Subject: Self-balancing robot for our school rental kits

Hello,

We rent robotics kits to schools and clubs for courses in feedback control. We need a small two-wheeled self-balancing robot, 100 a year. It will run indoors on carpet and hard floors, and pupils' code will drop it on its face or back many times a day. Neither the battery nor the connectors should land first.

It must fit a tray compartment 230 mm high, 120 mm wide and 90 mm deep, and weigh at most 200 g. It should reach 0.5 m/s and catch itself from a lean of 15 degrees. A 10 N push on the head or a 20 N upward knock on a wheel must not break it, nor must a pupil who holds a wheel still.

It must use the packs that we own: two-cell lithium polymer, 7.4 V, 300 mAh, 43 x 15 x 14 mm, 20 g, with a two-pole RCY plug. We charge them off the robot, so they must come out without tools. One charge should give an hour of ordinary balancing, and with both motors at their rating the robot should draw no more than 3 W. A robot left switched on must not ruin its pack. Pupils load code through our six-way serial leads with 2.54 mm pins, and need a quick way to cut the drives by hand.

Our technician should be able to take out one failed drive with a small screwdriver and leave the other in place.

The builder is a two-person desktop-printing and electronics workshop. Its printers take work up to 200 mm square, and there is no money for moulds. We aim for 80 euros a robot in parts and labour.

Regards,
Rental manager

The designer's answer:

The robot is an inverted pendulum that must fall safely and often. I budget 182 g: 42 g for the wheels with their shafts, 29 g for the rest of the gearmotors, 57 g for printed pieces, 20 g each for pack and boards, and 14 g for wires and fasteners. That leaves 140 g of body to balance about the axle.

**Where the weight goes**

A low pack looks stable, but a tall pendulum falls more slowly and is easier to catch. With the pack on top, I estimate the body's centre of mass at 66 mm above the axle. Moving 20 g down by 142 mm, to just above the axle, would lower it by 20 x 142 / 140 = 20 mm. So the pack goes on the head, where it is also easy to swap. The price is that the pack sits at the end that lands in every fall.

**Speed and torque at the wheel**

At a 15 degree lean, gravity asks 0.140 x 9.81 x 0.066 x sin 15° = 0.023 N m. Small steppers of about 110 g each would break the mass limit as a pair, so I take N20 brushed gearmotors with encoders, rated at 0.069 N m each and 0.147 N m at peak. Together they give six times the holding torque at their rating.

Through 100:1 the wheel makes about 155 rpm unloaded. On an 80 mm wheel that is 0.65 m/s. A 60 mm wheel would stop at 0.49 m/s, and a 100 mm wheel would not fit the 90 mm tray. A 50:1 gearbox would be faster, but would need twice the motor current for the same wheel torque, and I have an hour to run from a small pack.

The motors lie back to back on the axle line, so each wheel sits directly on its output shaft with no belt or further gear. The track is 95 mm and the width over the tyres 105 mm. The wheels are catalogue ABS with silicone tyres: at 100 robots a year, a wheel mould could not be recovered within 80 euros each.

**One printed body**

Three plates on rods are the usual alternative. Three PETG plates of 80 x 60 x 3 mm weigh about 55 g and four 160 mm M3 rods about 28 g. That is 26 g over my printed budget and takes the robot to 208 g. One PETG frame does the job instead: a carrier 81 mm wide, a mast 18 mm wide and a head 57 mm wide. At 175 mm long it fits the printer lying down.

The mast is sized by the 10 N push at 173 mm height. At its foot, 70 mm up, the moment is 10 x 103 = 1,030 N mm. A flat strip 18 x 3 mm has a section modulus of 27 mm³ and would see 38 MPa, too near PETG's yield of about 45. I make the frame a tray 10 mm deep, with a 3 mm web and 2 mm side ribs. Its modulus is about 91 mm³ and the stress 11 MPa. Printed solid on its flat near face, the mast bends along its layers and the tray needs no support.

**Wheels on 3 mm shafts**

Each gearbox is screwed by its two M1.6 face holes to the end wall of a printed clamp. The clamp fits over the motor with 0.1 mm a side and seats its flanges flat on the frame. Two keys, 11 mm long, enter slots in the web, square the axle and carry the wheel's load. Peak torque across the clamp's screws, 23 mm apart, is only 147 / 23 = 6.4 N. The clamp also covers the open gears against carpet fibres.

The wheel's D-bore is 0.04 mm under size and grips 6.5 mm of shaft, so the flat drives without lash. I estimate 300 N to press it on; this, and whether the gears bear it, is still to be tested. That would overload the face screws, so the wheel is pressed on at the bench, with a steel fork through the clamp's open side to back the gearbox's middle plate.

**Landing on the right piece**

In a forward fall the floor touches the tyres and whatever stands proudest on the head. I put a ledge under the pack, with a nose that reaches 22 mm from the head's face; the pack's front is at 17 mm. On a flat floor the nose lands first, at 99 degrees, and the pack's upper edge stays 2.9 mm clear. The pack's leads have only about 1 mm. The ledge is a separate piece, so its layers can run in line with the blow and a broken one costs two screws.

In a backward fall the head's plain top edge would land and leave the red battery plug, on top of the head, only about 0.2 mm clear. On carpet even that vanishes. So a printed bumper stands 10 mm out from the head's back. It lands first, at 95 degrees, and the plug stays 10 mm off the floor. The serial socket, about halfway up the controller, stays nearly 8 mm off. Leads alone would let the plug shift, so a clip holds the robot's half of it on the head, with its screw in the bumper. The clip is open at both ends, so only friction stops that half from sliding lengthwise: it has to be held by hand while the pack is unplugged.

**Power, signals and wires**

I use two FR4 boards. The power board sits under the pack, so the pack's leads stay round the head and the switch is in reach. It carries a 3 A fuse, a latching switch that cuts both drives, a filter and a cut-off that opens below 6.3 V and leaves 10 µA on the pack.

The controller is screwed to six bosses on the far side. They hold it 2.6 mm off the tray's rim, clear of the solder tails. Its bridges chop at 0.75 A a channel, within the motor plugs' 1 A, and sleep beyond 40 degrees of tilt.

The motor leads pass through a notch in the carrier's lower edge. The supply pair runs down the mast under a clip that keeps any pull off its solder joints. No cable crosses a moving joint, because the motor cases belong to the body.

**Assembly and service**

Fourteen M2 inserts go into the frame first, because rental robots get opened often. Each drive is built on the bench with clamp, wheel and lead, then pushed into its slots and held by two screws. The controller follows, then the ledge and power board under two shared screws, then the wire clip, then the battery socket under its own clip. The pack goes on last, on a hook-and-loop pad. A failed drive comes off with its two screws and one plug. Changing a wheel needs the drive off the frame and the fork, which I accept in return for a joint without a set screw.

**Check against the brief**

- Size: met, about 205 mm high over the red plug's clip, 105 mm wide, 80 mm deep, in a compartment of 230 x 120 x 90 mm.
- Mass: not yet shown. The budget of 182 g leaves 18 g for the changes called for below; the robot has to be weighed with them.
- Speed: met, 0.65 m/s unloaded. At 0.5 m/s, or 119 rpm, each motor still has 0.069 x (155 - 119) / (155 - 90) = 0.038 N m.
- Catch from 15 degrees: the torque is there; grip and control are to be tested.
- Falls: balance plug aside, met forwards on a flat floor, where the nose lands first. Met backwards on a flat floor, where the bumper does: the floor then lies 40 mm from the axle, and the plug's far corner reaches 14.2 x 0.996 + 163.8 x 0.0944 = 29.6 mm, which leaves 10 mm. On carpet the tyres and bumper can sink no deeper than the pile, so a pile under 7 mm can't reach the plug or the serial socket; deeper carpet is to be tested. Forwards on carpet the nose still touches first, but a pile over about 1 mm can reach the pack's leads and one over 2.9 mm the pack itself; whether that harms them is to be tested, and if it does the nose must grow. Impact strength is to be tested too, and so is the pad's hold on the pack, which may need a strap. The pack's balance plug hangs loose beside it and could swing out and land first, so it needs a clip on the head.
- 10 N push: met with the wheels free, since the mast sees 11 MPa and the tyres roll or slip. With both wheels held, a steady push would ask 10 x 133 / 2 = 665 N mm of each gearbox, over four times its peak, unless the gears turn back first; that case is to be tested, and the new wheel joint called for below must also slip before the gears break.
- 20 N wheel knock: not met by the sum. It acts 6.5 mm outside the gearbox face and puts 20 x 6.5 / 5.9 = 22 N on the inner plate. The 1.2 mm spindle there sees 22 x 3.9 / 0.17, about 500 MPa, past the yield of most plain carbon steels. Each wheel needs a bearing of its own, carried by the clamp, and a joint to the shaft that gives sideways in place of the press fit, so that the shaft only turns it. How both fit a catalogue wheel has to be worked out, without using up the 15 mm of width in hand.
- Held wheel: the clamp is lightly loaded and the bridges sleep once the robot tips. Held upright, though, a stalled motor goes on taking 6 V x 0.7 A = 4.2 W, about four times its rating. The controller must cut a drive that stands still under current, whatever code pupils load. Motor heating is to be tested.
- Pack: met. It fits, and peels off without tools.
- Run time: 2.2 Wh at an estimated 1.5 W gives about 1.5 hours, to be tested. At a steady 3 W it would be under an hour.
- 3 W draw: two motors take 2 x 6 V x 0.17 A = 2.0 W and the logic about 0.3 W. That leaves room for lamp and losses, to be measured.
- Left switched on: not met. The cut-off's 10 µA takes 0.24 mAh a day, so a robot forgotten for months can still ruin its pack. The cut-off must disconnect its own circuit too and stay open until the switch is worked again; what still leaks has to be checked against the charge left at 6.3 V.
- Serial lead and hand stop: met by the six-way socket and the main switch.
- Drive replacement: met, with two screws and one plug; the other drive stays in place.
- Builder: met. The longest print is 175 mm, on printers that take 200 mm, and no moulds are needed.
- 80 euros: not costed. Bought wheels and gearmotors and printed pieces serve it, but parts and labour have to be priced before release.

Two trade-offs remain. The centre of mass lies about 3.6 mm behind the axle, so the robot balances some 3 degrees forward. It has no brake, so it falls whenever the power is cut.

You won't find the wheel bearings, the wheel joints that give sideways, the balance plug's clip, the stall protection or the new cut-off in the model that follows. I can't release the robot for building until all five are worked in and tested.

design.py (build123d, millimetres) builds the pieces and their assembly, and ends with product, the parts list, where each made piece names the folder of its shop programs. Its other words: bodies: what moves as one, the first standing still; joins: how the copies of a body hold; joints: a tree, each at 0 in the pose drawn; couples: gears, screws, belts and cables; rolls: how it runs on the floor; rocks: how it rocks; cables: drawn only; order: each copy with the way it comes from, and how far; show: about six seconds of the product at work; along: threaded on before the wire is fixed; in_place: wound, tied or threaded where it sits; yearly: how many are made in a year; spec: the ratings, loads, sizes and flows of such a product; drives: what moves each axis; balances: it walks, flies, swims or balances; unit: two parts of one bought reducer or screw. Part 1 of 2:

FILE: design.py
"""Two-wheeled self-balancing robot: a printed frame, two N20 gearmotors, two boards and a battery on top."""

from math import cos, radians, sin

from build123d import *


# ---- Wheels: the catalogue 80 x 10 wheel with silicone tyre, pressed on a 3 mm D-shaft
WHEEL_D, WHEEL_W, TRACK = 80, 10, 95
AXLE_Z = WHEEL_D / 2
RIM_D, RIM_WALL, TYRE_EDGE = 74, 2.6, 2
BEAD_W, BEAD_H = 4, 1  # the tyre's bead lies in a groove of the rim
SPOKES, SPOKE_W, SPOKE_T, SPOKE_ANGLE = 6, 7, 2.4, 40
SPOKE_RIB_W, SPOKE_RIB_H = 2, 6  # a rib behind each spoke
HUB_DISC_D = 18
HUB_D, HUB_L = 10, 8
HUB_GRIP = 0.04  # the moulded D-bore is this much under the shaft, across the round and across the flat
HUB_HOLE_D = 2

# ---- N20 gearmotor: the shaft points along +z from the gearbox face, the flats look along y
MOTOR_W, MOTOR_T, MOTOR_FACE_X = 12, 10, 41
SHAFT_D, SHAFT_FLAT, SHAFT_L, SHAFT_NECK = 3, 2.5, 10, 2  # standard 3 mm D-shaft
FLAT_Y = SHAFT_FLAT - SHAFT_D / 2
WHEEL_FACE_Z = (TRACK + WHEEL_W) / 2 - MOTOR_FACE_X
FACE_HOLES, FACE_SCREW_D, BUSH_D, BUSH_H = 9, 1.6, 4, 0.7  # standard N20 face: two M1.6 holes beside the output bush
GEARBOX_L, PLATE_T, MID_PLATE_Z = 9, 0.8, -6.3
GEAR_RATIO, GEAR_R, PINION_R, GEAR_PIN_D = 100, 2, 0.8, 0.8  # five spur stages at their pitch circles
GEAR_PINS = [((GEAR_R + PINION_R) * cos(radians(a)), (GEAR_R + PINION_R) * sin(radians(a))) for a in (120, 60)]
CAN_L, CAN_WALL, CAP_L, ROTOR_SHAFT_D = 13.5, 0.5, 1.5, 1
CAN_END_Z = -GEARBOX_L - CAN_L
ENCODER_Z, ENCODER_T, ENCODER_SOCKET_Y = -25.2, 1, 5.9  # Hall encoder on the rear shaft
DISC_D, DISC_T, DISC_Z = 7.6, 3, -27.6

# ---- Frame: x across, heights from the floor
FACE_Y = MOTOR_T / 2  # the motors lie with a flat on the near face
FRAME_T = 10
WEB_T, RIM_T, RIB_T = 3, 2, 1.6  # a ribbed tray, open to the far side
CARRIER_W, CARRIER_BOTTOM, CARRIER_TOP = 81, 25, 55
SHOULDER_W, SHOULDER_FOOT_W, SHOULDER_TOP = 48, 58, 70
MAST_W = 18
HEAD_W, HEAD_BOTTOM, HEAD_TOP = 57, 152, 200
OUTER_R, INNER_R = 4, 1.5
CROSS_RIBS = [69.2, 92.5, 113.5, 133, 152.8, 168, 189]
NOTCH_W, NOTCH_H = 14, 5  # the motor leads are laid into a notch of the carrier's lower edge
BUMPER_W, BUMPER_H, BUMPER_DEPTH = 8, 7, 20  # behind the head's top: takes a backward fall and keeps the red plug 10 mm off the floor

# ---- M2 fasteners
SCREW_D, SCREW_HOLE_D, BOARD_HOLE_D = 2, 2.4, 2.2
SHORT_SCREW_L, HEAD_SCREW_L = 6, 12
INSERT_D, INSERT_L, INSERT_HOLE_L, BOSS_D = 3, 4, 5.2, 6.4  # heat-set inserts
PLAY, SLIDE = 0.2, 0.3  # clearances of printed pieces, to push and to slide

# ---- Motor clamp, in the gearmotor's coordinates. The gearbox is screwed to its end wall and its flanges seat on the frame,
# so that no plastic stands in bending.
CLAMP_L, CLAMP_WALL, CLAMP_W, CLAMP_FLANGE_T = 22.5, 2.4, 28, 3
END_WALL, SHAFT_HOLE_D = 2, 3.6
FACE_SCREW_L, FACE_HEAD_D, FACE_HEAD_RIM = 3, 3, 0.25  # ISO 7046 M1.6: flush with the wall, the tip 0.2 past the face plate
CLAMP_SCREW_PITCH, CLAMP_SCREW_Z = 23, -10.5
KEY_Z, KEY_PITCH, KEY_W, KEY_L, KEY_H = -9, 14.6, 1.6, 11, 2.5  # two keys, a push fit in the frame, square the axle and bear the wheel's load

# ---- Battery, on a ledge and a hook-and-loop pad
BATTERY_L, BATTERY_T, BATTERY_H, LEDGE_Z = 43, 15, 14, 185
PAD_L, PAD_H, PAD_T = 36, 12, 1
LEDGE_L, LEDGE_T, LEDGE_DEPTH = 48, 3, 10
NOSE_DEPTH, NOSE_W, NOSE_ROOT_W = 22, 8, 18  # the ledge's nose takes a forward fall and keeps the pack 3 mm off the floor
POST_W, POST_RELIEF = 6, 2.4  # two posts under the ledge carry the power board
TONGUE_L, TONGUE_H = 10, 2  # the ledge is tabbed into the head

# ---- Boards: places are (u, v) from each board's middle, seen from its part side
BOARD_T, BOARD_R = 1.6, 1.5
POWER_W, POWER_H, POWER_Z, POWER_STAND, POWER_CORNER_R = 48, 17, 173, 6, 6
POWER_HOLES = [(-17, -5.5), (21, -5.5)]
CAP_D, CAP_LENGTH, CAP_PITCH, CAP_BEND = 8, 11.5, 3.5, 2.2
CAPS = [(4, 5.5, 180), (14, -5.5, 0)]  # middle of the leads, and the turn of the lying can
COIL_AT, COIL_D, COIL_H, COIL_PITCH = (-4.5, -1.2), 8, 4.5, 5
LAMP_AT, LAMP_PITCH = (-10.9, -4.8), 2.54
SWITCH_AT, SWITCH_D, SWITCH_H, SWITCH_PITCH = (-18.2, 2.9), 11, 5.5, 5
BUTTON_D, BUTTON_H = 9, 3
OUTLET_AT, OUTLET_PITCH = (-8.7, 5.8), 2  # JST PH
INLET_AT, INLET_PITCH = (21.3, 3.5), 4
INLET_PADS = [(INLET_AT[0], INLET_AT[1] + s * INLET_PITCH / 2) for s in (1, -1)]
RELIEF_W, RELIEF_H = 4.6, 2.5  # epoxy round the battery leads takes the pull off their solder
LEAD_D, LEAD_HOLE_D, LEAD_TAIL = 0.6, 0.9, 2.6

BOARD_STAND = 12.6  # bosses lift the controller off the rim
CONTROL_W, CONTROL_H, CONTROL_Z = 50, 52, 56
TAB_W, TAB_H = 20, 35  # the controller's tab runs up the mast
TAB_HOLES = [(0, 57.5), (0, 36.5)]
CONTROL_HOLES = [(s * u, v) for u, v in ((19, 8), (21.8, -22.8)) for s in (1, -1)] + TAB_HOLES
MOTOR_SOCKET_U, MOTOR_SOCKET_V, MOTOR_PITCH, MOTOR_WAYS = 13, -19, 1.5, 6  # JST ZH
SUPPLY_PADS = [(15.5, 23), (12, 23)]
PORT_AT, PORT_PITCH, PORT_WAYS = (7.6, 25), 2.54, 6  # serial and programming socket: low enough for the tyres and the bumper to keep it nearly 8 mm off the floor in a fall
BLUE_LAMP_AT = (6.3, 57)

# ---- Wire clip on the mast, and the plugs that hang on the battery
CLIP_Z, CLIP_H, CLIP_T, PAIR_X, PAIR_D = CONTROL_Z + TAB_HOLES[0][1], 8, 2, -5.8, 1
CLIP_PINCH = 0.2  # into the wires' insulation
RED_PLUG_AT, RED_PLUG_TURN, RED_W, RED_H, RED_L, RED_PITCH = (-6, 8.5), -14, 6.4, 3.8, 12, 2.5  # JST RCY
PLUG_CLIP_L, PLUG_CLIP_T, PLUG_SCREW_Y = 6.5, 1.4, 14.5  # the clip over the red socket is screwed into the bumper
BALANCE_AT = (-25.5, 190)  # JST XH
BATTERY_WIRE_D = 1.5

LOW = (Align.CENTER, Align.CENTER, Align.MIN)
HIGH = (Align.CENTER, Align.CENTER, Align.MAX)
SIDES = (-1, 1)
TO_NEAR, TO_FAR, UP = [0, -1, 0], [0, 1, 0], [0, 0, 1]


def far_bosses():
    """Where the controller is screwed to the frame, as (x, height)."""
    return [(-u, CONTROL_Z + v) for u, v in CONTROL_HOLES]


def head_screws():
    return [(u, POWER_Z + v) for u, v in POWER_HOLES]


def clamp_screws():
    return [(s * (MOTOR_FACE_X + CLAMP_SCREW_Z), AXLE_Z + t * CLAMP_SCREW_PITCH / 2) for s in SIDES for t in SIDES]


# ======== Made pieces


def make_frame():
    """Carrier, mast and head in one piece. The near face is z = 0 and the tray lies behind it."""
    half = [(NOTCH_W / 2, CARRIER_BOTTOM + NOTCH_H), (NOTCH_W / 2, CARRIER_BOTTOM),
            (CARRIER_W / 2, CARRIER_BOTTOM), (CARRIER_W / 2, CARRIER_TOP), (SHOULDER_FOOT_W / 2, CARRIER_TOP),
            (SHOULDER_W / 2, SHOULDER_TOP), (MAST_W / 2, SHOULDER_TOP), (MAST_W / 2, HEAD_BOTTOM),
            (HEAD_W / 2, HEAD_BOTTOM), (HEAD_W / 2, HEAD_TOP)]
    with BuildSketch() as outline:
        Polygon(*half, *[(-x, y) for x, y in reversed(half)], align=None)
        fillet([v for v in outline.vertices() if round(abs(v.X), 3) in (MAST_W / 2, NOTCH_W / 2)], INNER_R)
        fillet([v for v in outline.vertices() if round(abs(v.X), 3) in (CARRIER_W / 2, SHOULDER_W / 2, HEAD_W / 2)], OUTER_R)
    with BuildSketch() as tray:
        offset(outline.sketch, -RIM_T)
        with Locations(*[(s * (MAST_W - RIM_T) / 2, CARRIER_BOTTOM) for s in SIDES]):
            Rectangle(RIM_T, HEAD_TOP - CARRIER_BOTTOM, align=(Align.CENTER, Align.MIN), mode=Mode.SUBTRACT)
        with Locations(*[(0, z) for z in CROSS_RIBS]):
            Rectangle(CARRIER_W, RIB_T, mode=Mode.SUBTRACT)
        with Locations(*head_screws(), *clamp_screws()):
            Circle(BOSS_D / 2, mode=Mode.SUBTRACT)
    with BuildPart() as frame:
        extrude(outline.sketch, -FRAME_T)
        chamfer(frame.faces().sort_by(Axis.Z)[-1].edges(), 0.5)
        extrude(Plane.XY.offset(-WEB_T) * tray.sketch, -FRAME_T, mode=Mode.SUBTRACT)
        # bosses for the controller, and the inserts' holes
        with BuildSketch(Plane.XY.offset(-WEB_T)):
            with Locations(*far_bosses()):
                Circle(BOSS_D / 2)
        extrude(amount=WEB_T - BOARD_STAND)
        with Locations(*[(x, z, -BOARD_STAND) for x, z in far_bosses()]):
            Cylinder(INSERT_D / 2, INSERT_HOLE_L, align=LOW, mode=Mode.SUBTRACT)
        with Locations((0, CLIP_Z), *head_screws(), *clamp_screws()):
            Cylinder(INSERT_D / 2, BOARD_STAND, align=HIGH, mode=Mode.SUBTRACT)
        # bumper behind the head, with the hole for the plug clip's insert in its top
        with BuildSketch(Plane.XY.offset(-WEB_T)):
            with Locations((0, HEAD_TOP)):
                Rectangle(BUMPER_W, BUMPER_H, align=(Align.CENTER, Align.MAX))
        extrude(amount=WEB_T - BUMPER_DEPTH)
        with BuildSketch(Plane.XZ.offset(-HEAD_TOP)):
            with Locations((0, FACE_Y - PLUG_SCREW_Y)):
                Circle(INSERT_D / 2)
        extrude(amount=INSERT_HOLE_L, mode=Mode.SUBTRACT)
        # slots through the web for the clamps' keys and the ledge's tongue
        with BuildSketch():
            with Locations(*[(s * (MOTOR_FACE_X + KEY_Z), AXLE_Z + t * KEY_PITCH / 2) for s in SIDES for t in SIDES]):
                Rectangle(KEY_L + PLAY, KEY_W + PLAY)
            with Locations((0, LEDGE_Z - LEDGE_T / 2)):
                Rectangle(TONGUE_L + 2 * SLIDE, LEDGE_T + 2 * SLIDE)
        extrude(amount=-FRAME_T, mode=Mode.SUBTRACT)
    return frame.part


def make_motor_clamp():
    """A close saddle over the motor's can and its open gears, with an end wall for the gearbox's bush and face screws."""
    foot, inside, roof, back = -MOTOR_T / 2, MOTOR_W + PLAY, (MOTOR_T + PLAY) / 2, END_WALL - CLAMP_L
    on_foot = (Align.CENTER, Align.MIN)
    with BuildPart() as clamp:
        with BuildSketch(Plane.XY.offset(END_WALL)) as saddle:
            with Locations((0, foot)):
                Rectangle(inside + 2 * CLAMP_WALL, roof + CLAMP_WALL - foot, align=on_foot)
                Rectangle(CLAMP_W, CLAMP_FLANGE_T, align=on_foot)
            fillet(saddle.vertices().group_by(Axis.Y)[-1], 2.5)
        extrude(amount=-CLAMP_L)
        for end, size in ((0, 2.5), (-1, 5)):
            corners = clamp.edges().filter_by(Axis.Y).group_by(Axis.Z)[end]
            chamfer(corners.filter_by(lambda e: abs(e.center().X) > CLAMP_W / 2 - 1), size)
        # the motor's seat, with a lead-in at its mouth
        with BuildSketch():
            with Locations((0, foot)):
                Rectangle(inside, roof - foot, align=on_foot)
        extrude(amount=back, mode=Mode.SUBTRACT)
        chamfer(clamp.edges(Select.LAST).filter_by_position(Axis.Z, back - 0.1, back + 0.1).filter_by_position(Axis.Y, foot + 1, roof + 0.1), 0.5)
        # the end wall's holes
        Cylinder(SHAFT_HOLE_D / 2, END_WALL, align=LOW, mode=Mode.SUBTRACT)
        Cylinder((BUSH_D + PLAY) / 2, BUSH_H + PLAY, align=LOW, mode=Mode.SUBTRACT)
        chamfer(clamp.edges(Select.LAST).filter_by(GeomType.CIRCLE).sort_by(Axis.Z)[0], 0.3)
        with Locations(*[(x, 0, END_WALL) for x, _ in row(FACE_HOLES)]):
            CounterSinkHole((FACE_SCREW_D + PLAY) / 2, FACE_HEAD_D / 2 + FACE_HEAD_RIM, END_WALL, 90)
        # keys and flange holes
        for s in SIDES:
            with BuildSketch(Plane.YZ.offset(s * KEY_PITCH / 2)):
                ahead, behind = KEY_Z + KEY_L / 2, KEY_Z - KEY_L / 2
                Polygon((foot, behind), (foot, ahead), (foot - KEY_H, ahead - KEY_H), (foot - KEY_H, behind), align=None)
            extrude(amount=KEY_W / 2, both=True)
        chamfer(clamp.edges().filter_by(Axis.Z).group_by(Axis.Y)[0], 0.3)
        with BuildSketch(Plane.XZ):
            with Locations(*[(x, CLAMP_SCREW_Z) for x, _ in row(CLAMP_SCREW_PITCH)]):
                Circle(SCREW_HOLE_D / 2)
        extrude(amount=MOTOR_T, mode=Mode.SUBTRACT)
    return clamp.part


def make_battery_ledge():
    """Shelf for the battery, with a nose to fall on, on two posts that space the power board. Origin: on the head's face, in the middle of the shelf's top."""
    screws = [(x, z - LEDGE_Z) for x, z in head_screws()]
    top, bottom = screws[0][1] + 2.6, screws[0][1] - POST_W / 2
    with BuildPart() as ledge:
        with BuildSketch(Plane.XZ) as shelf:
            half = [(LEDGE_L / 2, 0), (LEDGE_L / 2, LEDGE_DEPTH), (NOSE_ROOT_W / 2, LEDGE_DEPTH), (NOSE_W / 2, NOSE_DEPTH)]
            Polygon(*half, *[(-x, y) for x, y in reversed(half)], align=None)
            fillet([v for v in shelf.vertices() if v.Y > 1], 3)
            Rectangle(TONGUE_L, TONGUE_H, align=(Align.CENTER, Align.MAX))
        extrude(amount=LEDGE_T)
        for x, _ in screws:
            with BuildSketch(Plane.YZ.offset(x)):
                Polygon((-LEDGE_T, 0), (-LEDGE_T, POWER_STAND - POST_RELIEF), (top + POST_RELIEF, POWER_STAND - POST_RELIEF),
                        (top, POWER_STAND), (bottom, POWER_STAND), (bottom, 0), align=None)
            extrude(amount=POST_W / 2, both=True)
        with Locations(*screws):
            Cylinder(SCREW_HOLE_D / 2, POWER_STAND, align=LOW, mode=Mode.SUBTRACT)
    return ledge.part


def make_wire_clip():
    """Grips the supply pair on the mast, so that no pull reaches its solder joints. Origin: under its screw."""
    tunnel = 2 * PAIR_D + 2 * PLAY
    outer, inner = PAIR_X - tunnel / 2 - 1.4, PAIR_X + tunnel / 2 + 1.4
    with BuildPart() as clip:
        with BuildSketch(Plane.XZ) as section:
            Polygon((outer, 0), (3, 0), (3, CLIP_T), (inner, CLIP_T), (inner, CLIP_T + 0.8), (outer, CLIP_T + 0.8), align=None)
            fillet(section.vertices().group_by(Axis.Y)[-1], 0.7)
            with Locations((PAIR_X, 0)):
                Rectangle(tunnel, PAIR_D - CLIP_PINCH, align=(Align.CENTER, Align.MIN), mode=Mode.SUBTRACT)
        extrude(amount=CLIP_H / 2, both=True)
        Cylinder(SCREW_HOLE_D / 2, CLIP_T, align=LOW, mode=Mode.SUBTRACT)
    return clip.part


def make_plug_clip():
    """Keeps the robot's half of the red connector on the head. Origin: under its screw, with the connector along x."""
    turn, (x, y) = radians(RED_PLUG_TURN), RED_PLUG_AT
    middle = cos(turn) * (y - PLUG_SCREW_Y) - sin(turn) * x  # of the connector, from the screw
    inside, top = RED_W / 2 + PLAY, RED_H + PLUG_CLIP_T
    outer, inner = middle - inside - PLUG_CLIP_T, middle + inside + PLUG_CLIP_T
    with BuildPart() as clip:
        with BuildSketch(Plane.YZ):
            Polygon((outer, 0), (2.7, 0), (2.7, CLIP_T), (inner, CLIP_T), (inner, top), (outer, top), align=None)
            with Locations((middle, 0)):
                Rectangle(2 * inside, RED_H, align=(Align.CENTER, Align.MIN), mode=Mode.SUBTRACT)
        extrude(amount=PLUG_CLIP_L / 2, both=True)
        Cylinder(SCREW_HOLE_D / 2, CLIP_T, align=LOW, mode=Mode.SUBTRACT)
    return clip.part


def turned(points, u, v, angle=0):
    """Points of a part's own frame, on the board."""
    c, s = cos(radians(angle)), sin(radians(angle))
    return [(u + c * x - s * y, v + s * x + c * y) for x, y in points]


def row(pitch, ways=2):
    return [((k - (ways - 1) / 2) * pitch, 0) for k in range(ways)]


def bare_board(width, height, screws, holes, tab=None, corner=BOARD_R):
    """holes: (diameter, places) for the leads of parts and wires; tab: its size, on the top edge; corner: the radius at the lower left."""
    with BuildPart() as board:
        with BuildSketch() as outline:
            Rectangle(width, height)
            if tab:
                with Locations((0, height / 2)):
                    Rectangle(*tab, align=(Align.CENTER, Align.MIN))
            corners = outline.vertices().sort_by_distance((-width, -height))
            fillet(corners[0], corner)
            fillet([v for v in outline.vertices() if any(v.distance_to(c) < 0.01 for c in corners)], BOARD_R)
            for d, places in [(BOARD_HOLE_D, screws), *holes]:
                with Locations(*places):
                    Circle(d / 2, mode=Mode.SUBTRACT)
        extrude(amount=BOARD_T)
    return board.part


def make_power_board():
    """Fuse, main switch, a cut-off that lets go of a flat pack, and a filter against the motors' ripple."""
    parts = [*[(CAP_PITCH, at) for at in CAPS], (COIL_PITCH, (*COIL_AT, 90)), (LAMP_PITCH, LAMP_AT), (SWITCH_PITCH, SWITCH_AT)]
    leads = [p for pitch, at in parts for p in turned(row(pitch), *at)]
    holes = [(LEAD_HOLE_D, leads), (0.75, turned(row(OUTLET_PITCH), *OUTLET_AT)), (1.15, INLET_PADS)]
    return bare_board(POWER_W, POWER_H, POWER_HOLES, holes, corner=POWER_CORNER_R)


def make_controller_board():
    """Current-limited bridges, 3.3 V regulator and tilt sensor behind the carrier; microcontroller and blue lamp on the tab."""
    motor_pins = [p for s in SIDES for p in turned(row(MOTOR_PITCH, MOTOR_WAYS), s * MOTOR_SOCKET_U, MOTOR_SOCKET_V)]
    holes = [(0.73, motor_pins), (0.85, SUPPLY_PADS), (1.0, turned(row(PORT_PITCH, PORT_WAYS), *PORT_AT, 90))]
    return bare_board(CONTROL_W, CONTROL_H, CONTROL_HOLES, holes, (TAB_W, TAB_H))


# ======== The bought wheel


def rim_seat():
    """The line between rim and tyre, as (radius, z) from the outer face inward."""
    r, mid = RIM_D / 2, -WHEEL_W / 2
    return [(r, 0), (r, mid + BEAD_W / 2), (r - BEAD_H, mid + BEAD_W / 2 - BEAD_H),
            (r - BEAD_H, mid - BEAD_W / 2 + BEAD_H), (r, mid - BEAD_W / 2), (r, -WHEEL_W)]


def d_section(under=0.0):
    """Section of the standard 3 mm D-shaft, its flat toward +y."""
    with BuildSketch() as section:
        Circle((SHAFT_D - under) / 2)
        with Locations((0, FLAT_Y - under / 2)):
            Rectangle(2 * SHAFT_D, SHAFT_D, align=(Align.CENTER, Align.MIN), mode=Mode.SUBTRACT)
    return section.sketch


def make_wheel():
    """Six-spoke wheel. The outer face is z = 0 and the hub points to -z; it is pressed on until the shaft's end meets the bore's shoulder."""
    bore = RIM_D / 2 - RIM_WALL
    with BuildPart() as wheel:
        with BuildSketch() as face:
            Circle(bore + 1)
            Circle(bore, mode=Mode.SUBTRACT)
            Circle(HUB_DISC_D / 2)
            with PolarLocations(0, SPOKES):
                Rectangle(bore, SPOKE_W, align=(Align.MIN, Align.CENTER))
            fillet([v for v in face.vertices() if Vector(v).length < bore + 0.5], 1.2)
        extrude(amount=-SPOKE_T)
        with BuildSketch(Plane.XZ):
            Polygon((bore, 0), *rim_seat(), (bore, -WHEEL_W), align=None)
        revolve(axis=Axis.Z)
        Cylinder(HUB_D / 2, HUB_L, align=HIGH)
        for k in range(SPOKES):
            with BuildSketch(Plane.XZ.rotated((0, 0, k * 360 / SPOKES))):
                Polygon((HUB_D / 2 - 1, -1), (HUB_D / 2 - 1, -SPOKE_RIB_H), (bore + 0.5, -SPOKE_T - 0.8), (bore + 0.5, -1), align=None)
            extrude(amount=SPOKE_RIB_W / 2, both=True)
        extrude(Plane.XY.offset(SHAFT_L - WHEEL_FACE_Z) * d_section(HUB_GRIP), -HUB_L, mode=Mode.SUBTRACT)
        chamfer(wheel.edges(Select.LAST).group_by(Axis.Z)[0], 0.3)
        with Locations((0, FLAT_Y - SHAFT_FLAT / 2)):
            Cylinder(HUB_HOLE_D / 2, HUB_L, align=HIGH, mode=Mode.SUBTRACT)
    return wheel.part


def make_tyre():
    """Thin silicone tyre with round shoulders and an inner bead, as stretched on its rim."""
    with BuildPart() as tyre:
        with BuildSketch(Plane.XZ) as section:
            Polygon(*rim_seat(), (WHEEL_D / 2, -WHEEL_W), (WHEEL_D / 2, 0), align=None)
            fillet(section.vertices().group_by(Axis.X)[-1], TYRE_EDGE)
        revolve(axis=Axis.Z)
    return tyre.part


# ======== The bought gearmotor, part by part


def can_section(inset=0.0):
    with BuildSketch() as section:
        Circle(MOTOR_W / 2 - inset)
        Rectangle(MOTOR_W, MOTOR_T - 2 * inset, mode=Mode.INTERSECT)
    return section.sketch


def make_gearbox():
    """Three brass plates on two pillars, with the output bush."""
    with BuildPart() as box:
        with BuildSketch(*[Plane.XY.offset(z) for z in (-PLATE_T, MID_PLATE_Z, -GEARBOX_L)]):
            RectangleRounded(MOTOR_W, MOTOR_T, 1)
        extrude(amount=PLATE_T)
        with Locations((4.5, -3.5), (-4.5, 3.5)):
            Cylinder(1, GEARBOX_L, align=HIGH)
        Cylinder(BUSH_D / 2, BUSH_H, align=LOW)
        Cylinder(SHAFT_D / 2 + 0.02, 4 * PLATE_T, mode=Mode.SUBTRACT)
        with Locations(*row(FACE_HOLES)):
            Cylinder(FACE_SCREW_D / 2, PLATE_T, align=HIGH, mode=Mode.SUBTRACT)
        with Locations((0, 0, MID_PLATE_Z)):
            Cylinder(0.62, PLATE_T, align=LOW, mode=Mode.SUBTRACT)
            with Locations(GEAR_PINS[0]):
                Cylinder(PINION_R + 0.2, PLATE_T, align=LOW, mode=Mode.SUBTRACT)
        with Locations((0, 0, -GEARBOX_L)):
            Cylinder(1.2, PLATE_T, align=LOW, mode=Mode.SUBTRACT)
    return box.part


def make_gear_train():
    """Four compound gears on two pins."""
    stacks = [(-GEARBOX_L + PLATE_T, [(-7.7, 0.9, GEAR_R), (-6.8, 2.4, PINION_R), (-4.3, 0.9, GEAR_R), (-3.4, 1.2, PINION_R)]),
              (MID_PLATE_Z + PLATE_T, [(-5.3, 0.8, GEAR_R), (-4.5, 1.2, PINION_R), (-3.2, 0.9, GEAR_R), (-2.3, 1.4, PINION_R)])]
    with BuildPart() as train:
        for (x, y), (start, gears) in zip(GEAR_PINS, stacks):
            with Locations((x, y, start)):
                Cylinder(GEAR_PIN_D / 2, -PLATE_T - start, align=LOW)
            for z, width, r in gears:
                with Locations((x, y, z)):
                    Cylinder(r + 0.03, width, align=LOW)
    return train.part


def make_output_shaft():
    with BuildPart() as shaft:
        extrude(d_section(), SHAFT_L)
        chamfer(shaft.faces().sort_by(Axis.Z)[-1].edges(), 0.2)
        with BuildSketch(Plane.XZ):
            Polygon((0, MID_PLATE_Z), (0.6, MID_PLATE_Z), (0.6, -2), (GEAR_R - 0.06, -2), (GEAR_R - 0.06, -PLATE_T - 0.05),
                    (SHAFT_D / 2, -PLATE_T - 0.05), (SHAFT_D / 2, SHAFT_NECK), (0, SHAFT_NECK), align=None)
        revolve(axis=Axis.Z)
    return shaft.part


def make_motor_can():
    """Drawn steel can, with two beads stamped into each flat."""
    with BuildPart() as can:
        extrude(Plane.XY.offset(CAN_END_Z) * can_section(), CAN_L)
        extrude(Plane.XY.offset(CAN_END_Z) * can_section(CAN_WALL), CAN_L - 1, mode=Mode.SUBTRACT)
        with Locations((0, 0, -GEARBOX_L)):
            Cylinder(ROTOR_SHAFT_D / 2 + 0.02, 1, align=HIGH, mode=Mode.SUBTRACT)
        with BuildSketch(*[Plane.XZ.offset(s * MOTOR_T / 2) for s in SIDES]):
            with Locations(*[(x, CAN_END_Z + CAN_L / 2) for x, _ in row(4.5)]):
                SlotOverall(5, 0.7, rotation=90)
        extrude(amount=0.15, both=True, mode=Mode.SUBTRACT)
    return can.part


def make_field_magnet():
    with BuildPart() as magnet:
        with BuildSketch(Plane.XY.offset(CAN_END_Z + 3)):
            Circle(MOTOR_W / 2 - CAN_WALL)
            Circle(4.2, mode=Mode.SUBTRACT)
            Rectangle(MOTOR_W, 6, align=(Align.MIN, Align.CENTER), mode=Mode.INTERSECT)
        extrude(amount=8.5)
    return magnet.part


def make_end_cap():
    """Brush holder with the rear bush and both terminals."""
    with BuildPart() as cap:
        extrude(Plane.XY.offset(CAN_END_Z) * can_section(), -CAP_L)
        with Locations((0, 0, ENCODER_Z)):
            Cylinder(2.5, CAN_END_Z - ENCODER_Z, align=LOW)
            with Locations(*row(9)):
                Box(0.4, 1.5, CAN_END_Z - ENCODER_Z, align=LOW)
        with Locations(*[(0, s * 1.2, CAN_END_Z) for s in SIDES]):
            Box(5, 0.3, 1.6, align=LOW)
        Cylinder(ROTOR_SHAFT_D / 2 + 0.02, -ENCODER_Z, align=HIGH, mode=Mode.SUBTRACT)
    return cap.part


def make_rotor():
    """Three-pole armature with commutator, shaft and pinion."""
    with BuildPart() as rotor:
        with BuildSketch(Plane.XY.offset(CAN_END_Z + 3)):
            Circle(4)
            with PolarLocations(3.6, 3):
                Rectangle(2.4, 1, mode=Mode.SUBTRACT)
        extrude(amount=8.5)
        with Locations((0, 0, DISC_Z - DISC_T)):
            Cylinder(ROTOR_SHAFT_D / 2, -GEARBOX_L - DISC_Z + DISC_T + 1, align=LOW)
        with Locations((0, 0, CAN_END_Z + 0.1)):
            Cylinder(1, 3, align=LOW)
        with Locations((0, 0, -GEARBOX_L + 0.1)):
            Cylinder(PINION_R - 0.06, 2.2, align=LOW)
    return rotor.part


def make_encoder_disc():
    with BuildPart() as disc:
        with BuildSketch(Plane.XY.offset(DISC_Z)):
            Circle(DISC_D / 2)
            Circle(ROTOR_SHAFT_D / 2, mode=Mode.SUBTRACT)
        extrude(amount=-DISC_T)
    return disc.part


def make_encoder_board():
    """Board with two Hall sensors, a quarter of a turn apart."""
    with BuildPart() as board:
        with BuildSketch(Plane.XY.offset(ENCODER_Z)):
            with Locations((0, 1.6)):
                RectangleRounded(MOTOR_W, 12.8, 1.5)
            Circle(1.5, mode=Mode.SUBTRACT)
        extrude(amount=-ENCODER_T)
        with Locations((0, 0, ENCODER_Z - ENCODER_T)):
            with PolarLocations(3.2, 2, 225, 180):
                Box(1.4, 2.9, 1, align=HIGH)
    return board.part


# ======== Other bought parts. Sockets open toward +z from their floor; plugs stand on z = 0 in them.

ZH_W, ZH_T, ZH_DEPTH, ZH_FLOOR, ZH_PLUG_L = 10.5, 3.5, 3.3, 1.2, 5.1  # JST ZH, six ways
PH_W, PH_T, PH_DEPTH, PH_FLOOR, PH_PLUG_L = 5.9, 4.5, 4.8, 1.2, 6.8  # JST PH, two ways
SHELL, PLUG_GRIP = 0.5, 0.03


def keyed(width, thick, under=0.0):
    """Section of a plug, with one corner keyed."""
    with BuildSketch() as section:
        Rectangle(width - 2 * SHELL - under, thick - 2 * SHELL - under)
        chamfer(section.vertices().group_by(Axis.X)[-1].sort_by(Axis.Y)[-1], 0.6)
    return section.sketch


def make_encoder_socket():
    with BuildPart() as socket:
        Box(ZH_W, ZH_T, ZH_FLOOR + ZH_DEPTH, align=LOW)
        extrude(Plane.XY.offset(ZH_FLOOR) * keyed(ZH_W, ZH_T), ZH_DEPTH, mode=Mode.SUBTRACT)
    return socket.part


def make_motor_socket():
    with BuildPart() as socket:
        add(make_encoder_socket())
        with Locations(*row(MOTOR_PITCH, MOTOR_WAYS)):
            Cylinder(0.25, LEAD_TAIL, align=HIGH)
    return socket.part


def plug(width, thick, depth, length):
    with BuildPart() as body:
        extrude(keyed(width, thick, -PLUG_GRIP), length)
        with Locations((0, 0, depth + 0.2)):
            Box(width, thick - 2 * SHELL, length - depth - 0.2, align=LOW)
    return body.part


def make_motor_plug():
    return plug(ZH_W, ZH_T, ZH_DEPTH, ZH_PLUG_L)


def make_outlet_socket():
    with BuildPart() as socket:
        Box(PH_W, PH_T, PH_FLOOR + PH_DEPTH, align=LOW)
        extrude(Plane.XY.offset(PH_FLOOR) * keyed(PH_W, PH_T), PH_DEPTH, mode=Mode.SUBTRACT)
        with Locations(*row(OUTLET_PITCH)):
            Cylinder(0.25, LEAD_TAIL, align=HIGH)
    return socket.part


def make_outlet_plug():
    return plug(PH_W, PH_T, PH_DEPTH, PH_PLUG_L)


def make_serial_socket():
    with BuildPart() as socket:
        Box(PORT_PITCH * PORT_WAYS, PORT_PITCH, 8.5, align=LOW)
        with Locations(*row(PORT_PITCH, PORT_WAYS)):
            Cylinder(LEAD_D / 2, LEAD_TAIL, align=HIGH)
            with Locations((0, 0, 2.5)):
                Box(1, 1, 6, align=LOW, mode=Mode.SUBTRACT)
    return socket.part


def make_capacitor():
    """Lies on the board along +y, its leads bent down at the origin."""
    with BuildPart() as cap:
        with BuildSketch(Plane.XZ.offset(-CAP_BEND)):
            with Locations((0, CAP_D / 2)):
                Circle(CAP_D / 2)
        extrude(amount=-CAP_LENGTH)
        fillet(cap.edges().filter_by(GeomType.CIRCLE), 0.8)
        for x, _ in row(CAP_PITCH):
            with BuildLine() as lead:
                FilletPolyline((x, 0, -LEAD_TAIL), (x, 0, CAP_D / 2), (x, CAP_BEND + 1, CAP_D / 2), radius=1)
            with BuildSketch(Plane.XY.offset(-LEAD_TAIL)):
                with Locations((x, 0)):
                    Circle(LEAD_D / 2)
            sweep(path=lead.line)
    return cap.part


def make_coil():
    """Wound toroid, lying flat."""
    with BuildPart() as coil:
        with BuildSketch(Plane.XZ):
            with Locations((COIL_D / 2 - 1.4, COIL_H / 2)):
                RectangleRounded(2.8, COIL_H, 1)
        revolve(axis=Axis.Z)
        with Locations(*[(x, y, 1) for x, y in row(COIL_PITCH)]):
            Cylinder(LEAD_D / 2, LEAD_TAIL + 1, align=HIGH)
    return coil.part


def make_green_lamp():
    with BuildPart() as lamp:
        Cylinder(2.5, 8.6, align=LOW)
        fillet(lamp.edges().sort_by(Axis.Z)[-1], 2.4)
        Cylinder(2.9, 1, align=LOW)
        with Locations(*row(LAMP_PITCH)):
            Cylinder(0.25, LEAD_TAIL, align=HIGH)
    return lamp.part


def make_blue_lamp():
    with BuildPart() as lamp:
        Box(3.2, 1.6, 0.5, align=LOW)
        Box(2, 1.6, 1.1, align=LOW)
    return lamp.part


def make_battery():
    with BuildPart() as pack:
        Box(BATTERY_L, BATTERY_H, BATTERY_T, align=(Align.CENTER, Align.MIN, Align.MIN))
        fillet(pack.edges(), 1.5)
    return pack.part


def make_lead_relief():
    """A bead of epoxy round the two battery leads, on the power board."""
    with BuildPart() as bead:
        with BuildSketch():
            SlotCenterToCenter(INLET_PITCH, RELIEF_W)
        extrude(amount=RELIEF_H)
        with Locations(*row(INLET_PITCH)):
            Cylinder(BATTERY_WIRE_D / 2, RELIEF_H, align=LOW, mode=Mode.SUBTRACT)
        fillet(bead.faces().sort_by(Axis.Z)[-1].edges(), 0.7)
    return bead.part


def make_pad():
    """One half of a self-adhesive hook-and-loop pad."""
    with BuildPart() as pad:
        with BuildSketch():
            RectangleRounded(PAD_L, PAD_H, 1)
        extrude(amount=PAD_T)
    return pad.part


def make_red_plug():
    """The battery's half of the red connector: its nose points to +x, its wires leave at -x."""
    with BuildPart() as body:
        Box(RED_L, RED_W - 0.6, RED_H, align=(Align.MAX, Align.CENTER, Align.MIN))
        fillet(body.edges().filter_by(Axis.X), 0.5)
        extrude(Plane.YZ * Pos(0, RED_H / 2) * keyed(RED_W, RED_H, -PLUG_GRIP), 7)
    return body.part


def make_red_socket():
    with BuildPart() as body:
        Box(RED_L + 1, RED_W, RED_H, align=(Align.MIN, Align.CENTER, Align.MIN))
        fillet(body.edges().filter_by(Axis.X), 0.5)
        extrude(Plane.YZ * Pos(0, RED_H / 2) * keyed(RED_W, RED_H), 7, mode=Mode.SUBTRACT)
    return body.part


def make_balance_plug():
    """Stands on edge against the head; its wires leave toward +y."""
    with BuildPart() as body:
        Box(4, 7.5, 8.2, align=LOW)
        with Locations(*[(-2, -0.75, z) for z in (1.6, 6.6)]):
            Box(1.2, 6, 0.8)
        with Locations(*[(0, -3.75, 4.1 + x) for x, _ in row(2.5, 3)]):
            Box(1, 6, 1, mode=Mode.SUBTRACT)
    return body.part


def make_switch():
    """Latching push switch with a round button, for board mounting."""
    with BuildPart() as switch:
        Cylinder(SWITCH_D / 2, SWITCH_H, align=LOW)
        fillet(switch.edges().sort_by(Axis.Z)[-1], 0.6)
        Cylinder(BUTTON_D / 2, SWITCH_H + BUTTON_H, align=LOW)
        fillet(switch.edges().sort_by(Axis.Z)[-1], 1.8)
        with Locations(*row(SWITCH_PITCH)):
            Cylinder(LEAD_D / 2, LEAD_TAIL, align=HIGH)
    return switch.part


def make_screw(length):
    """ISO 7045 M2 pan head."""
    with BuildPart() as screw:
        Cylinder(2, 1.6, align=LOW)
        fillet(screw.edges().sort_by(Axis.Z)[-1], 0.9)
        Cylinder(SCREW_D / 2, length, align=HIGH)
        chamfer(screw.edges().sort_by(Axis.Z)[0], 0.24)
        with Locations((0, 0, 1.6)):
            for turn in (0, 90):
                Box(2, 0.45, 1, rotation=(0, 0, turn), align=HIGH, mode=Mode.SUBTRACT)
    return screw.part


def make_face_screw():
    """ISO 7046 M1.6 countersunk head. Origin: the middle of the head's top."""
    head, shank = FACE_HEAD_D / 2, FACE_SCREW_D / 2
    with BuildPart() as screw:
        with BuildSketch(Plane.XZ):
            Polygon((0, 0), (0, -FACE_SCREW_L), (shank, -FACE_SCREW_L), (shank, shank - head - FACE_HEAD_RIM), (head, -FACE_HEAD_RIM), (head, 0), align=None)
        revolve(axis=Axis.Z)
        for turn in (0, 90):
            Box(1.6, 0.4, 0.7, rotation=(0, 0, turn), align=HIGH, mode=Mode.SUBTRACT)
    return screw.part


def make_insert():
    with BuildPart() as insert:
        with BuildSketch():
            Circle(INSERT_D / 2)
            Circle(SCREW_D / 2, mode=Mode.SUBTRACT)
        extrude(amount=-INSERT_L)
    return insert.part


# ======== Places


def near(x, z, out=0.0):
    """On the frame's near face, looking at the viewer."""
    return Location(Plane(origin=(x, FACE_Y - out, z), x_dir=(1, 0, 0), z_dir=(0, -1, 0)))


def far(x, z, deep):
    """Behind the frame's near face, looking away."""
    return Location(Plane(origin=(x, FACE_Y + deep, z), x_dir=(-1, 0, 0), z_dir=(0, 1, 0)))


def on(board, u, v, angle=0):
    return board * Location((u, v, BOARD_T), angle)


def point(place, x=0.0, y=0.0, z=0.0):
    return (place * Pos(x, y, z)).position

MOTORS = [Location(Plane(origin=(s * MOTOR_FACE_X, 0, AXLE_Z), x_dir=(0, 0, s), z_dir=(s, 0, 0))) for s in SIDES]
SHAFTS = [motor * Rot(0, 0, s * (SPOKE_ANGLE - 30)) for motor, s in zip(MOTORS, SIDES)]
WHEELS = [shaft * Pos(0, 0, WHEEL_FACE_Z) for shaft in SHAFTS]
POWER = near(0, POWER_Z, POWER_STAND)
CONTROL = far(0, CONTROL_Z, BOARD_STAND)
ENCODER_SOCKETS = [motor * Pos(0, ENCODER_SOCKET_Y, ENCODER_Z - ENCODER_T) * Rot(180, 0, 0) for motor in MOTORS]
MOTOR_SOCKETS = [on(CONTROL, -s * MOTOR_SOCKET_U, MOTOR_SOCKET_V) for s in SIDES]
MOTOR_PLUGS = [socket * Pos(0, 0, ZH_FLOOR) for socket in ENCODER_SOCKETS + MOTOR_SOCKETS]
OUTLET = on(POWER, *OUTLET_AT)
OUTLET_PLUG = OUTLET * Pos(0, 0, PH_FLOOR)
BATTERY = near(0, LEDGE_Z, 2 * PAD_T)
RED = Location((*RED_PLUG_AT, HEAD_TOP), RED_PLUG_TURN)
PLUG_CLIP = Location((0, PLUG_SCREW_Y, HEAD_TOP), RED_PLUG_TURN)
INSERTS = [far(x, z, BOARD_STAND) for x, z in far_bosses()] + [near(x, z) for x, z in [(0, CLIP_Z), *head_screws(), *clamp_screws()]] + [PLUG_CLIP]

if __name__ == "__main__":
    wheel, tyre, clamp = make_wheel(), make_tyre(), make_motor_clamp()
    gearbox, gear_train, output_shaft, can, magnet = make_gearbox(), make_gear_train(), make_output_shaft(), make_motor_can(), make_field_magnet()
    end_cap, rotor, disc, encoder, encoder_socket = make_end_cap(), make_rotor(), make_encoder_disc(), make_encoder_board(), make_encoder_socket()
    motor_socket, motor_plug, capacitor = make_motor_socket(), make_motor_plug(), make_capacitor()
    screw, head_screw, face_screw, insert = make_screw(SHORT_SCREW_L), make_screw(HEAD_SCREW_L), make_face_screw(), make_insert()
    assembly = Compound(children=[
        near(0, 0) * make_frame(),  # Frame-1
        *[place * wheel for place in WHEELS],  # Wheel
        *[place * tyre for place in WHEELS],  # Tyre
        *[place * clamp for place in MOTORS],  # Motor clamp
        near(0, LEDGE_Z) * make_battery_ledge(),  # Battery ledge-1
        near(0, CLIP_Z) * make_wire_clip(),  # Wire clip-1
        PLUG_CLIP * make_plug_clip(),  # Plug clip-1
        POWER * make_power_board(),  # Power board-1
        CONTROL * make_controller_board(),  # Controller board-1
        *[place * gearbox for place in MOTORS],  # Gearbox
        *[place * gear_train for place in MOTORS],  # Gear train
        *[place * output_shaft for place in SHAFTS],  # Output shaft
        *[place * can for place in MOTORS],  # Motor can
        *[place * Rot(0, 0, turn) * magnet for place in MOTORS for turn in (0, 180)],  # Field magnet
        *[place * end_cap for place in MOTORS],  # Motor end cap
        *[place * rotor for place in MOTORS],  # Motor rotor
        *[place * disc for place in MOTORS],  # Encoder disc
        *[place * encoder for place in MOTORS],  # Encoder board
        *[place * encoder_socket for place in ENCODER_SOCKETS],  # Encoder socket
        *[place * motor_socket for place in MOTOR_SOCKETS],  # Motor socket
        *[place * motor_plug for place in MOTOR_PLUGS],  # Motor plug
        on(CONTROL, *PORT_AT, 90) * make_serial_socket(),  # Serial socket-1
        on(CONTROL, *BLUE_LAMP_AT, 90) * make_blue_lamp(),  # Blue LED-1
        *[on(POWER, *at) * capacitor for at in CAPS],  # Capacitor
        on(POWER, *COIL_AT, 90) * make_coil(),  # Coil-1
        on(POWER, *LAMP_AT) * make_green_lamp(),  # Green LED-1
        OUTLET * make_outlet_socket(),  # Outlet socket-1
        OUTLET_PLUG * make_outlet_plug(),  # Outlet plug-1
        on(POWER, *SWITCH_AT) * make_switch(),  # Main switch-1
        on(POWER, *INLET_AT, 90) * make_lead_relief(),  # Lead relief-1
        near(0, LEDGE_Z + BATTERY_H / 2) * make_pad(),  # Hook pad-1
        near(0, LEDGE_Z + BATTERY_H / 2, PAD_T) * make_pad(),  # Loop pad-1
        BATTERY * make_battery(),  # Battery-1
        RED * make_red_plug(),  # Battery plug-1
        RED * make_red_socket(),  # Battery socket-1
        near(*BALANCE_AT) * make_balance_plug(),  # Balance plug-1
        *[place * insert for place in INSERTS],  # Insert
        *[far(x, z, BOARD_STAND + BOARD_T) * screw for x, z in far_bosses()],  # Board screw
        *[on(POWER, u, v) * head_screw for u, v in POWER_HOLES],  # Head screw
        *[place * screw for place in (near(0, CLIP_Z, CLIP_T), PLUG_CLIP * Pos(0, 0, CLIP_T))],  # Clip screw
        *[near(x, z, CLAMP_FLANGE_T) * screw for x, z in clamp_screws()],  # Clamp screw
        *[place * Pos(x, 0, END_WALL) * face_screw for place in MOTORS for x, _ in row(FACE_HOLES)],  # Face screw
    ])


# ======== Product


def copies(name, first, last=None):
    return [f"{name}-{k}" for k in range(first, (last or first) + 1)]


def cable(d, colour, points, ways):
    """A wire on the body, through each of the points along its way."""
    rounded = lambda v: [round(c, 2) for c in v]
    return {"d": d, "finish": f"{colour} plastic", "through": [["body", rounded(p), rounded(Vector(w).normalized())] for p, w in zip(points, ways)]}


def wire(d, colour, points, start, end):
    """A wire that runs smoothly through points; it leaves along start and arrives along end."""
    points = [Vector(p) for p in points]
    return cable(d, colour, points, [start, *[(b - a).normalized() + (c - b).normalized() for a, b, c in zip(points, points[1:], points[2:])], end])


def way(place, x=0.0, y=0.0, z=0.0):
    return point(place, x, y, z) - place.position


def beside(points, offset):
    return [Vector(p) + Vector(offset) for p in points]


RED_WIRE, BLACK_WIRE = "#b8281c", "#1c1414"
MOTOR_WIRES = ["#7c1c14", BLACK_WIRE, "#4c4418", "#183820", "#1c2450", "#f0e8dc"]  # M2, ground, channel B, channel A, 3.3 V, M1


def battery_leads():
    """Pack to red plug round the left of the head, red socket to power board round the right, and the balance lead."""
    leads, along = [], way(RED, 1)
    for s, colour, (u, v) in zip(SIDES, (RED_WIRE, BLACK_WIRE), reversed(INLET_PADS)):
        lift = (0, 0, s * 0.85)
        loop = [(10.5, -12.9, 192.4), (-3, -12.9, 195), (-17, -12.9, 197), (-25, -10.5, 199.8), (-27.5, -2, 201.5), (-26.5, 7, 202.6)]
        leads.append(wire(BATTERY_WIRE_D, colour, [point(BATTERY, 18, 6 + s, BATTERY_T), *beside(loop, lift), point(RED, -RED_L, -s * RED_PITCH / 2, RED_H / 2)], (-1, -0.4, 0), along))
        loop = beside([(15, 3.2, 202.8), (23.5, 0, 201), (29.5, -4, 194.5), (30, -9, 186)], (-s * 0.7, -s * 0.6, 0))
        pad = point(on(POWER, u, v))
        leads.append(wire(BATTERY_WIRE_D, colour, [point(RED, RED_L + 1, -s * RED_PITCH / 2, RED_H / 2), *loop, pad + Vector(3, -6, 2), pad], along, TO_FAR))
    for (out, _), colour in zip(row(2.5, 3), (BLACK_WIRE, "#1c2450", RED_WIRE)):
        socket = point(near(*BALANCE_AT), 0, 3.75, 4.1 + out)
        leads.append(wire(0.8, colour, [(-BATTERY_L / 2, socket.Y - 2, LEDGE_Z + 11.8), socket + Vector(1.2, -0.8, 2.4), socket], (-1, 0, 0), (0, 0, -1)))
    return leads


def supply_pair():
    """From the power board's outlet, down the mast under the clip, round its side to the controller."""
    pair, on_mast, apart = [], FACE_Y - PAIR_D / 2, (PAIR_D + PLAY) / 2
    for s, colour, (u, v) in zip(SIDES, (BLACK_WIRE, RED_WIRE), SUPPLY_PADS):
        loop = beside([(-13.5, -14.8, 180.3), (-21.5, -12.8, 183.3)], (0, 0, s * apart)) + beside([(-28, -5, 184)], (s * apart, s * apart, s * apart))
        down = beside([(-30.5, 1, 178.5), (-25.5, 3.2, 167), (-17.5, 4, 157), (-11, 4.2, 147), (-7.5, on_mast, 134),
                       *[(PAIR_X, on_mast, CLIP_Z + k * CLIP_H) for k in (1, 0, -1)], (-6.8, 4, 97), (-10, 3.6, 90.5), (-12, 9, 84)], (s * apart, 0, 0))
        plug_pin = point(OUTLET_PLUG, s * OUTLET_PITCH / 2, 0, PH_PLUG_L)  # red on pin 1, which is plus
        pair.append(wire(PAIR_D, colour, [plug_pin, *loop, *down, point(CONTROL, u, v)], TO_NEAR, TO_FAR))
    return pair


def motor_leads():
    """Two stock leads of 80 mm: six wires from each encoder, down and through the carrier's notch, and in a loop up to the controller."""
    leads, low, down = [], CARRIER_BOTTOM + NOTCH_H / 2, (0, 0, -1)
    for s, encoder_plug, board_plug in zip(SIDES, MOTOR_PLUGS[:2], MOTOR_PLUGS[2:]):
        for (x, _), colour in zip(row(MOTOR_PITCH, MOTOR_WAYS), MOTOR_WIRES):
            start, end = point(encoder_plug, x, 0, ZH_PLUG_L), point(board_plug, x, 0, ZH_PLUG_L)
            lane = s * 2.85 - 0.6 * x
            points = [start, (lane, start.Y, start.Z - abs(start.X - lane)), (lane, 0, low), (lane, CONTROL.position.Y, low),
                      ((lane + 2 * end.X) / 3, end.Y + 5, low), (end.X, end.Y + 9.5, (low + end.Z) / 2), (end.X, end.Y + 5, end.Z), end]
            leads.append(cable(0.8, colour, points, [(-s, 0, 0), down, TO_FAR, TO_FAR, (s * 0.6, 1, 0), UP, TO_NEAR, TO_NEAR]))
    return leads


# Supply rails
#   7.4 V: 2S pack (8.4 V full, 20 C) -> 22 AWG leads and red plug, 3 A -> 3 A fuse -> main switch, 3 A -> DMP3013 cut-off, 12 A -> coil and capacitors
#          -> green lamp, and by the PH plug and 24 AWG supply pair, 2 A, to the controller. The bridges hold it to 1.55 A (1.65 A at their tolerance).
#          The main switch is the stop button: it cuts both drives. The pack is peeled off its pad and charged away from the robot.
#   3.3 V: AP2204 regulator on the controller, 35 mA -> STM32G030, MPU-6050, both encoders and the blue lamp.
#          It works from 3.7 V, so the 0.7 V by which the pack sags in a hard catch doesn't reach the logic.
# Left motor (0.17 A rated, 0.7 A stalled): DRV8847 bridge B, by wires M1 and M2 of the left motor lead. Right motor: bridge A, by the right lead.
#          Each bridge chops at 0.15 V / 0.2 ohm = 0.75 A (0.8 A at most), also on reversal at full speed, within the 1 A of the ZH plugs.
#          The controller limits the duty to 6 V at the motors. There are no brakes and no fan.
# Encoders: channels A and B of each motor lead -> four interrupt inputs of the controller.
# Gyroscope and accelerometer: on the controller, by I2C. Beyond 40 degrees of tilt the bridges sleep until the robot is stood upright.
# Low pack: the controller measures the 7.4 V rail. From 7.0 V it blinks the blue lamp and keeps to its place; at 6.6 V it stops balancing.
#          Below 6.3 V, averaged over 0.4 s, the power board's cut-off opens and leaves 10 uA on the pack; it closes again from 6.8 V.
cables = [*battery_leads(), *supply_pair(), *motor_leads()]

WHEEL = "robot wheel 80 x 10 with silicone tyre, press fit on a 3 mm D-shaft"
GEARMOTOR = "N20 gear motor 6 V 1 W with 100:1 gearbox and Hall encoder"
RATED_TORQUE, PEAK_TORQUE = 0.069, 0.147  # N m at its output shaft
PAD = "self-adhesive hook-and-loop pad 36 x 12"
MOTOR_PARTS = ["Gearbox", "Gear train", "Output shaft", "Motor can", "Motor end cap", "Motor rotor", "Encoder disc", "Encoder board", "Encoder socket"]
POWER_PARTS = ["Main switch-1", "Capacitor-1", "Capacitor-2", "Coil-1", "Green LED-1", "Outlet socket-1"]
CONTROL_PARTS = ["Motor socket-1", "Motor socket-2", "Serial socket-1", "Blue LED-1"]


def bought(name, material, finish, grams, **more):
    return {"bought": name, "material": material, "finish": finish, "grams": grams, **more}


def put(names, way, travel=15):
    return {"put": names, "from": way, "travel": travel}


product = {
    "name": "Two-wheeled self-balancing robot",
    "yearly": 100,
    "pieces": {
        "Frame": {"folder": "frame", "material": "PETG", "finish": "#e3d3b4 plastic"},
        "Motor clamp": {"folder": "motor_clamp", "material": "PETG", "finish": "#e9dec8 plastic"},
        "Battery ledge": {"folder": "battery_ledge", "material": "PETG", "finish": "#3a2c20 plastic"},
        "Wire clip": {"folder": "wire_clip", "material": "PETG", "finish": "#3a2c20 plastic"},
        "Plug clip": {"folder": "plug_clip", "material": "PETG", "finish": "#3a2c20 plastic"},
        "Power board": {"folder": "power_board", "material": "FR4", "finish": "#4c5226 plastic"},
        "Controller board": {"folder": "controller_board", "material": "FR4", "finish": "#363a1e plastic"},
        "Wheel": bought(WHEEL, "ABS", "white plastic", 11),
        "Tyre": bought(WHEEL, "silicone", "black rubber", 9),
        "Gearbox": bought(GEARMOTOR, "brass", "brass", 3.2, threads=[
            {"male": False, "d": FACE_SCREW_D, "pitch": 0.35, "from": [x, 0, 0], "to": [x, 0, -PLATE_T]} for x, _ in row(FACE_HOLES)]),
        "Gear train": bought(GEARMOTOR, "steel", "blackened steel", 0.5),
        "Output shaft": bought(GEARMOTOR, "steel", "steel", 0.8),
        "Motor can": bought(GEARMOTOR, "steel", "zinc steel", 3.6),
        "Field magnet": bought(GEARMOTOR, "ferrite", "dark grey paint", 0.5),
        "Motor end cap": bought(GEARMOTOR, "PA6", "black plastic", 0.6),
        "Motor rotor": bought(GEARMOTOR, "steel", "copper", 3.4),
        "Encoder disc": bought(GEARMOTOR, "ferrite", "black plastic", 1),
        "Encoder board": bought(GEARMOTOR, "FR4", "black paint", 0.8),
        "Encoder socket": bought(GEARMOTOR, "PA6", "#3a2c28 plastic", 0.3),
        "Motor socket": bought("JST ZH six-way top-entry socket 1 A", "PA6", "ivory plastic", 0.3),
        "Motor plug": bought("JST ZH six-way plug 1 A with 80 mm lead", "PA6", "#3a2c28 plastic", 0.75),
        "Serial socket": bought("pin socket 1 x 6 ways, 2.54 pitch", "PA6", "black plastic", 0.5),
        "Blue LED": bought("blue LED 1206 3 V 20 mA", "epoxy", "#5a4cff plastic", 0.02),
        "Capacitor": bought("electrolytic capacitor 470 uF 16 V, 8 x 11.5", "aluminium", "#35202e plastic", 1.2),
        "Coil": bought("toroid inductor 10 uH 3 A", "ferrite", "#6f9a24 paint", 1),
        "Green LED": bought("green LED 5 mm 2.1 V 20 mA", "epoxy", "#a8f040 plastic", 0.3),
        "Outlet socket": bought("JST PH two-way socket 2 A", "PA6", "#6a5a62 plastic", 0.2),
        "Outlet plug": bought("JST PH two-way plug 2 A with lead", "PA6", "#2c2830 plastic", 1.2),
        "Main switch": bought("latching push switch 30 V 3 A, board mounting", "PA6", "black plastic", 1.2),
        "Lead relief": bought("two-part epoxy resin, one bead", "epoxy resin", "black plastic", 0.1),
        "Hook pad": bought(PAD, "PA6", "black plastic", 0.2),
        "Loop pad": bought(PAD, "PA6", "black plastic", 0.2),
        "Battery": bought("lithium polymer battery 2S 7.4 V 300 mAh 20 C with protection board and thermistor", "lithium polymer", "#463c56 plastic", 20),
        "Battery plug": bought("JST RCY two-pole plug 3 A with lead", "PA6", "#b01c1c plastic", 1.6),
        "Battery socket": bought("JST RCY two-pole socket 3 A with lead", "PA6", "#c0301c plastic", 1.4),
        "Balance plug": bought("JST XH three-way balance plug with lead", "PA6", "white plastic", 0.5),
        "Insert": {"bought": f"INSERT M2x{INSERT_L}"},
        # all screws run freely until they seat, M2 with 0.04 N m and M1.6 with 0.02 (under 15 MPa on the plastic); a drop of lacquer locks them
        "Board screw": {"bought": f"ISO7045 M2x{SHORT_SCREW_L}"},
        "Head screw": {"bought": f"ISO7045 M2x{HEAD_SCREW_L}", "finish": "blackened steel"},
        "Clip screw": {"bought": f"ISO7045 M2x{SHORT_SCREW_L}", "finish": "blackened steel"},
        "Clamp screw": {"bought": f"ISO7045 M2x{SHORT_SCREW_L}"},
        "Face screw": bought(f"ISO 7046 countersunk screw M1.6x{FACE_SCREW_L}", "steel", "zinc steel", 0.06, threads=[
            {"male": True, "d": FACE_SCREW_D, "pitch": 0.35, "from": [0, 0, -1], "to": [0, 0, -FACE_SCREW_L]}]),
    },
    "bodies": {
        "body": ["Frame-1"],
        "left wheel": ["Wheel-1", "Tyre-1", "Output shaft-1"],
        "right wheel": ["Wheel-2", "Tyre-2", "Output shaft-2"],
        "left rotor": ["Motor rotor-1", "Encoder disc-1"],
        "right rotor": ["Motor rotor-2", "Encoder disc-2"],
    },
    "joins": [
        *[[f"Wheel-{k}", f"Output shaft-{k}", "press"] for k in (1, 2)],  # 6.5 mm of D-bore, tight all round: the flat drives without lash
        *[[name, "Frame-1", "press"] for name in copies("Insert", 1, len(INSERTS))],  # knurled and melted in
        *[[name, "Power board-1", "solder"] for name in POWER_PARTS],
        *[[name, "Controller board-1", "solder"] for name in CONTROL_PARTS],
        # plugs hold by their contacts and friction locks, and come out by hand
        *[[f"Motor plug-{k}", f"Encoder socket-{k}", "press"] for k in (1, 2)],
        *[[f"Motor plug-{k + 2}", f"Motor socket-{k}", "press"] for k in (1, 2)],
        ["Outlet plug-1", "Outlet socket-1", "press"],
        ["Battery plug-1", "Battery socket-1", "press"],
        ["Lead relief-1", "Power board-1", "glue"],
        # the pads are self-adhesive; they hook into each other and peel apart
        ["Hook pad-1", "Frame-1", "glue"],
        ["Loop pad-1", "Battery-1", "glue"],
    ],
    "joints": [{"name": f"{side} {part}", "type": "hinge", "on": "body", "moves": f"{side} {part}", "at": [s * x, 0, AXLE_Z], "axis": [1, 0, 0]}
               for side, s in zip(("left", "right"), SIDES) for part, x in (("wheel", MOTOR_FACE_X), ("rotor", MOTOR_FACE_X - GEARBOX_L))],
    "couples": [{"follows": f"{side} rotor", "drive": f"{side} wheel", "ratio": -GEAR_RATIO, "between": [f"Motor rotor-{k}", f"Output shaft-{k}"], "unit": True}
                for k, side in enumerate(("left", "right"), 1)],
    # about 15,000 rpm through 100:1: the wheel makes 155 rpm unloaded (0.65 m/s) and 90 rpm at the rated torque
    "drives": [{"joint": f"{side} wheel", "by": [f"Motor can-{k}", f"Motor rotor-{k}"], "rated": RATED_TORQUE, "peak": PEAK_TORQUE, "speed": 930, "brake": False}
               for k, side in enumerate(("left", "right"), 1)],
    "balances": True,  # the centre of mass lies 66 mm above the axle and 3.6 mm behind it, so it balances 3 degrees forward
    "rolls": {"along": TO_NEAR, "wheels": [["left wheel", "Tyre-1"], ["right wheel", "Tyre-2"]]},
    # no runners: the body pitches freely about the axle until its head meets the floor; the drives catch it from about 20 degrees
    "rocks": {"axis": [1, 0, 0], "centre": [0, 0, AXLE_Z], "range": [-95, 99]},
    "cables": cables,
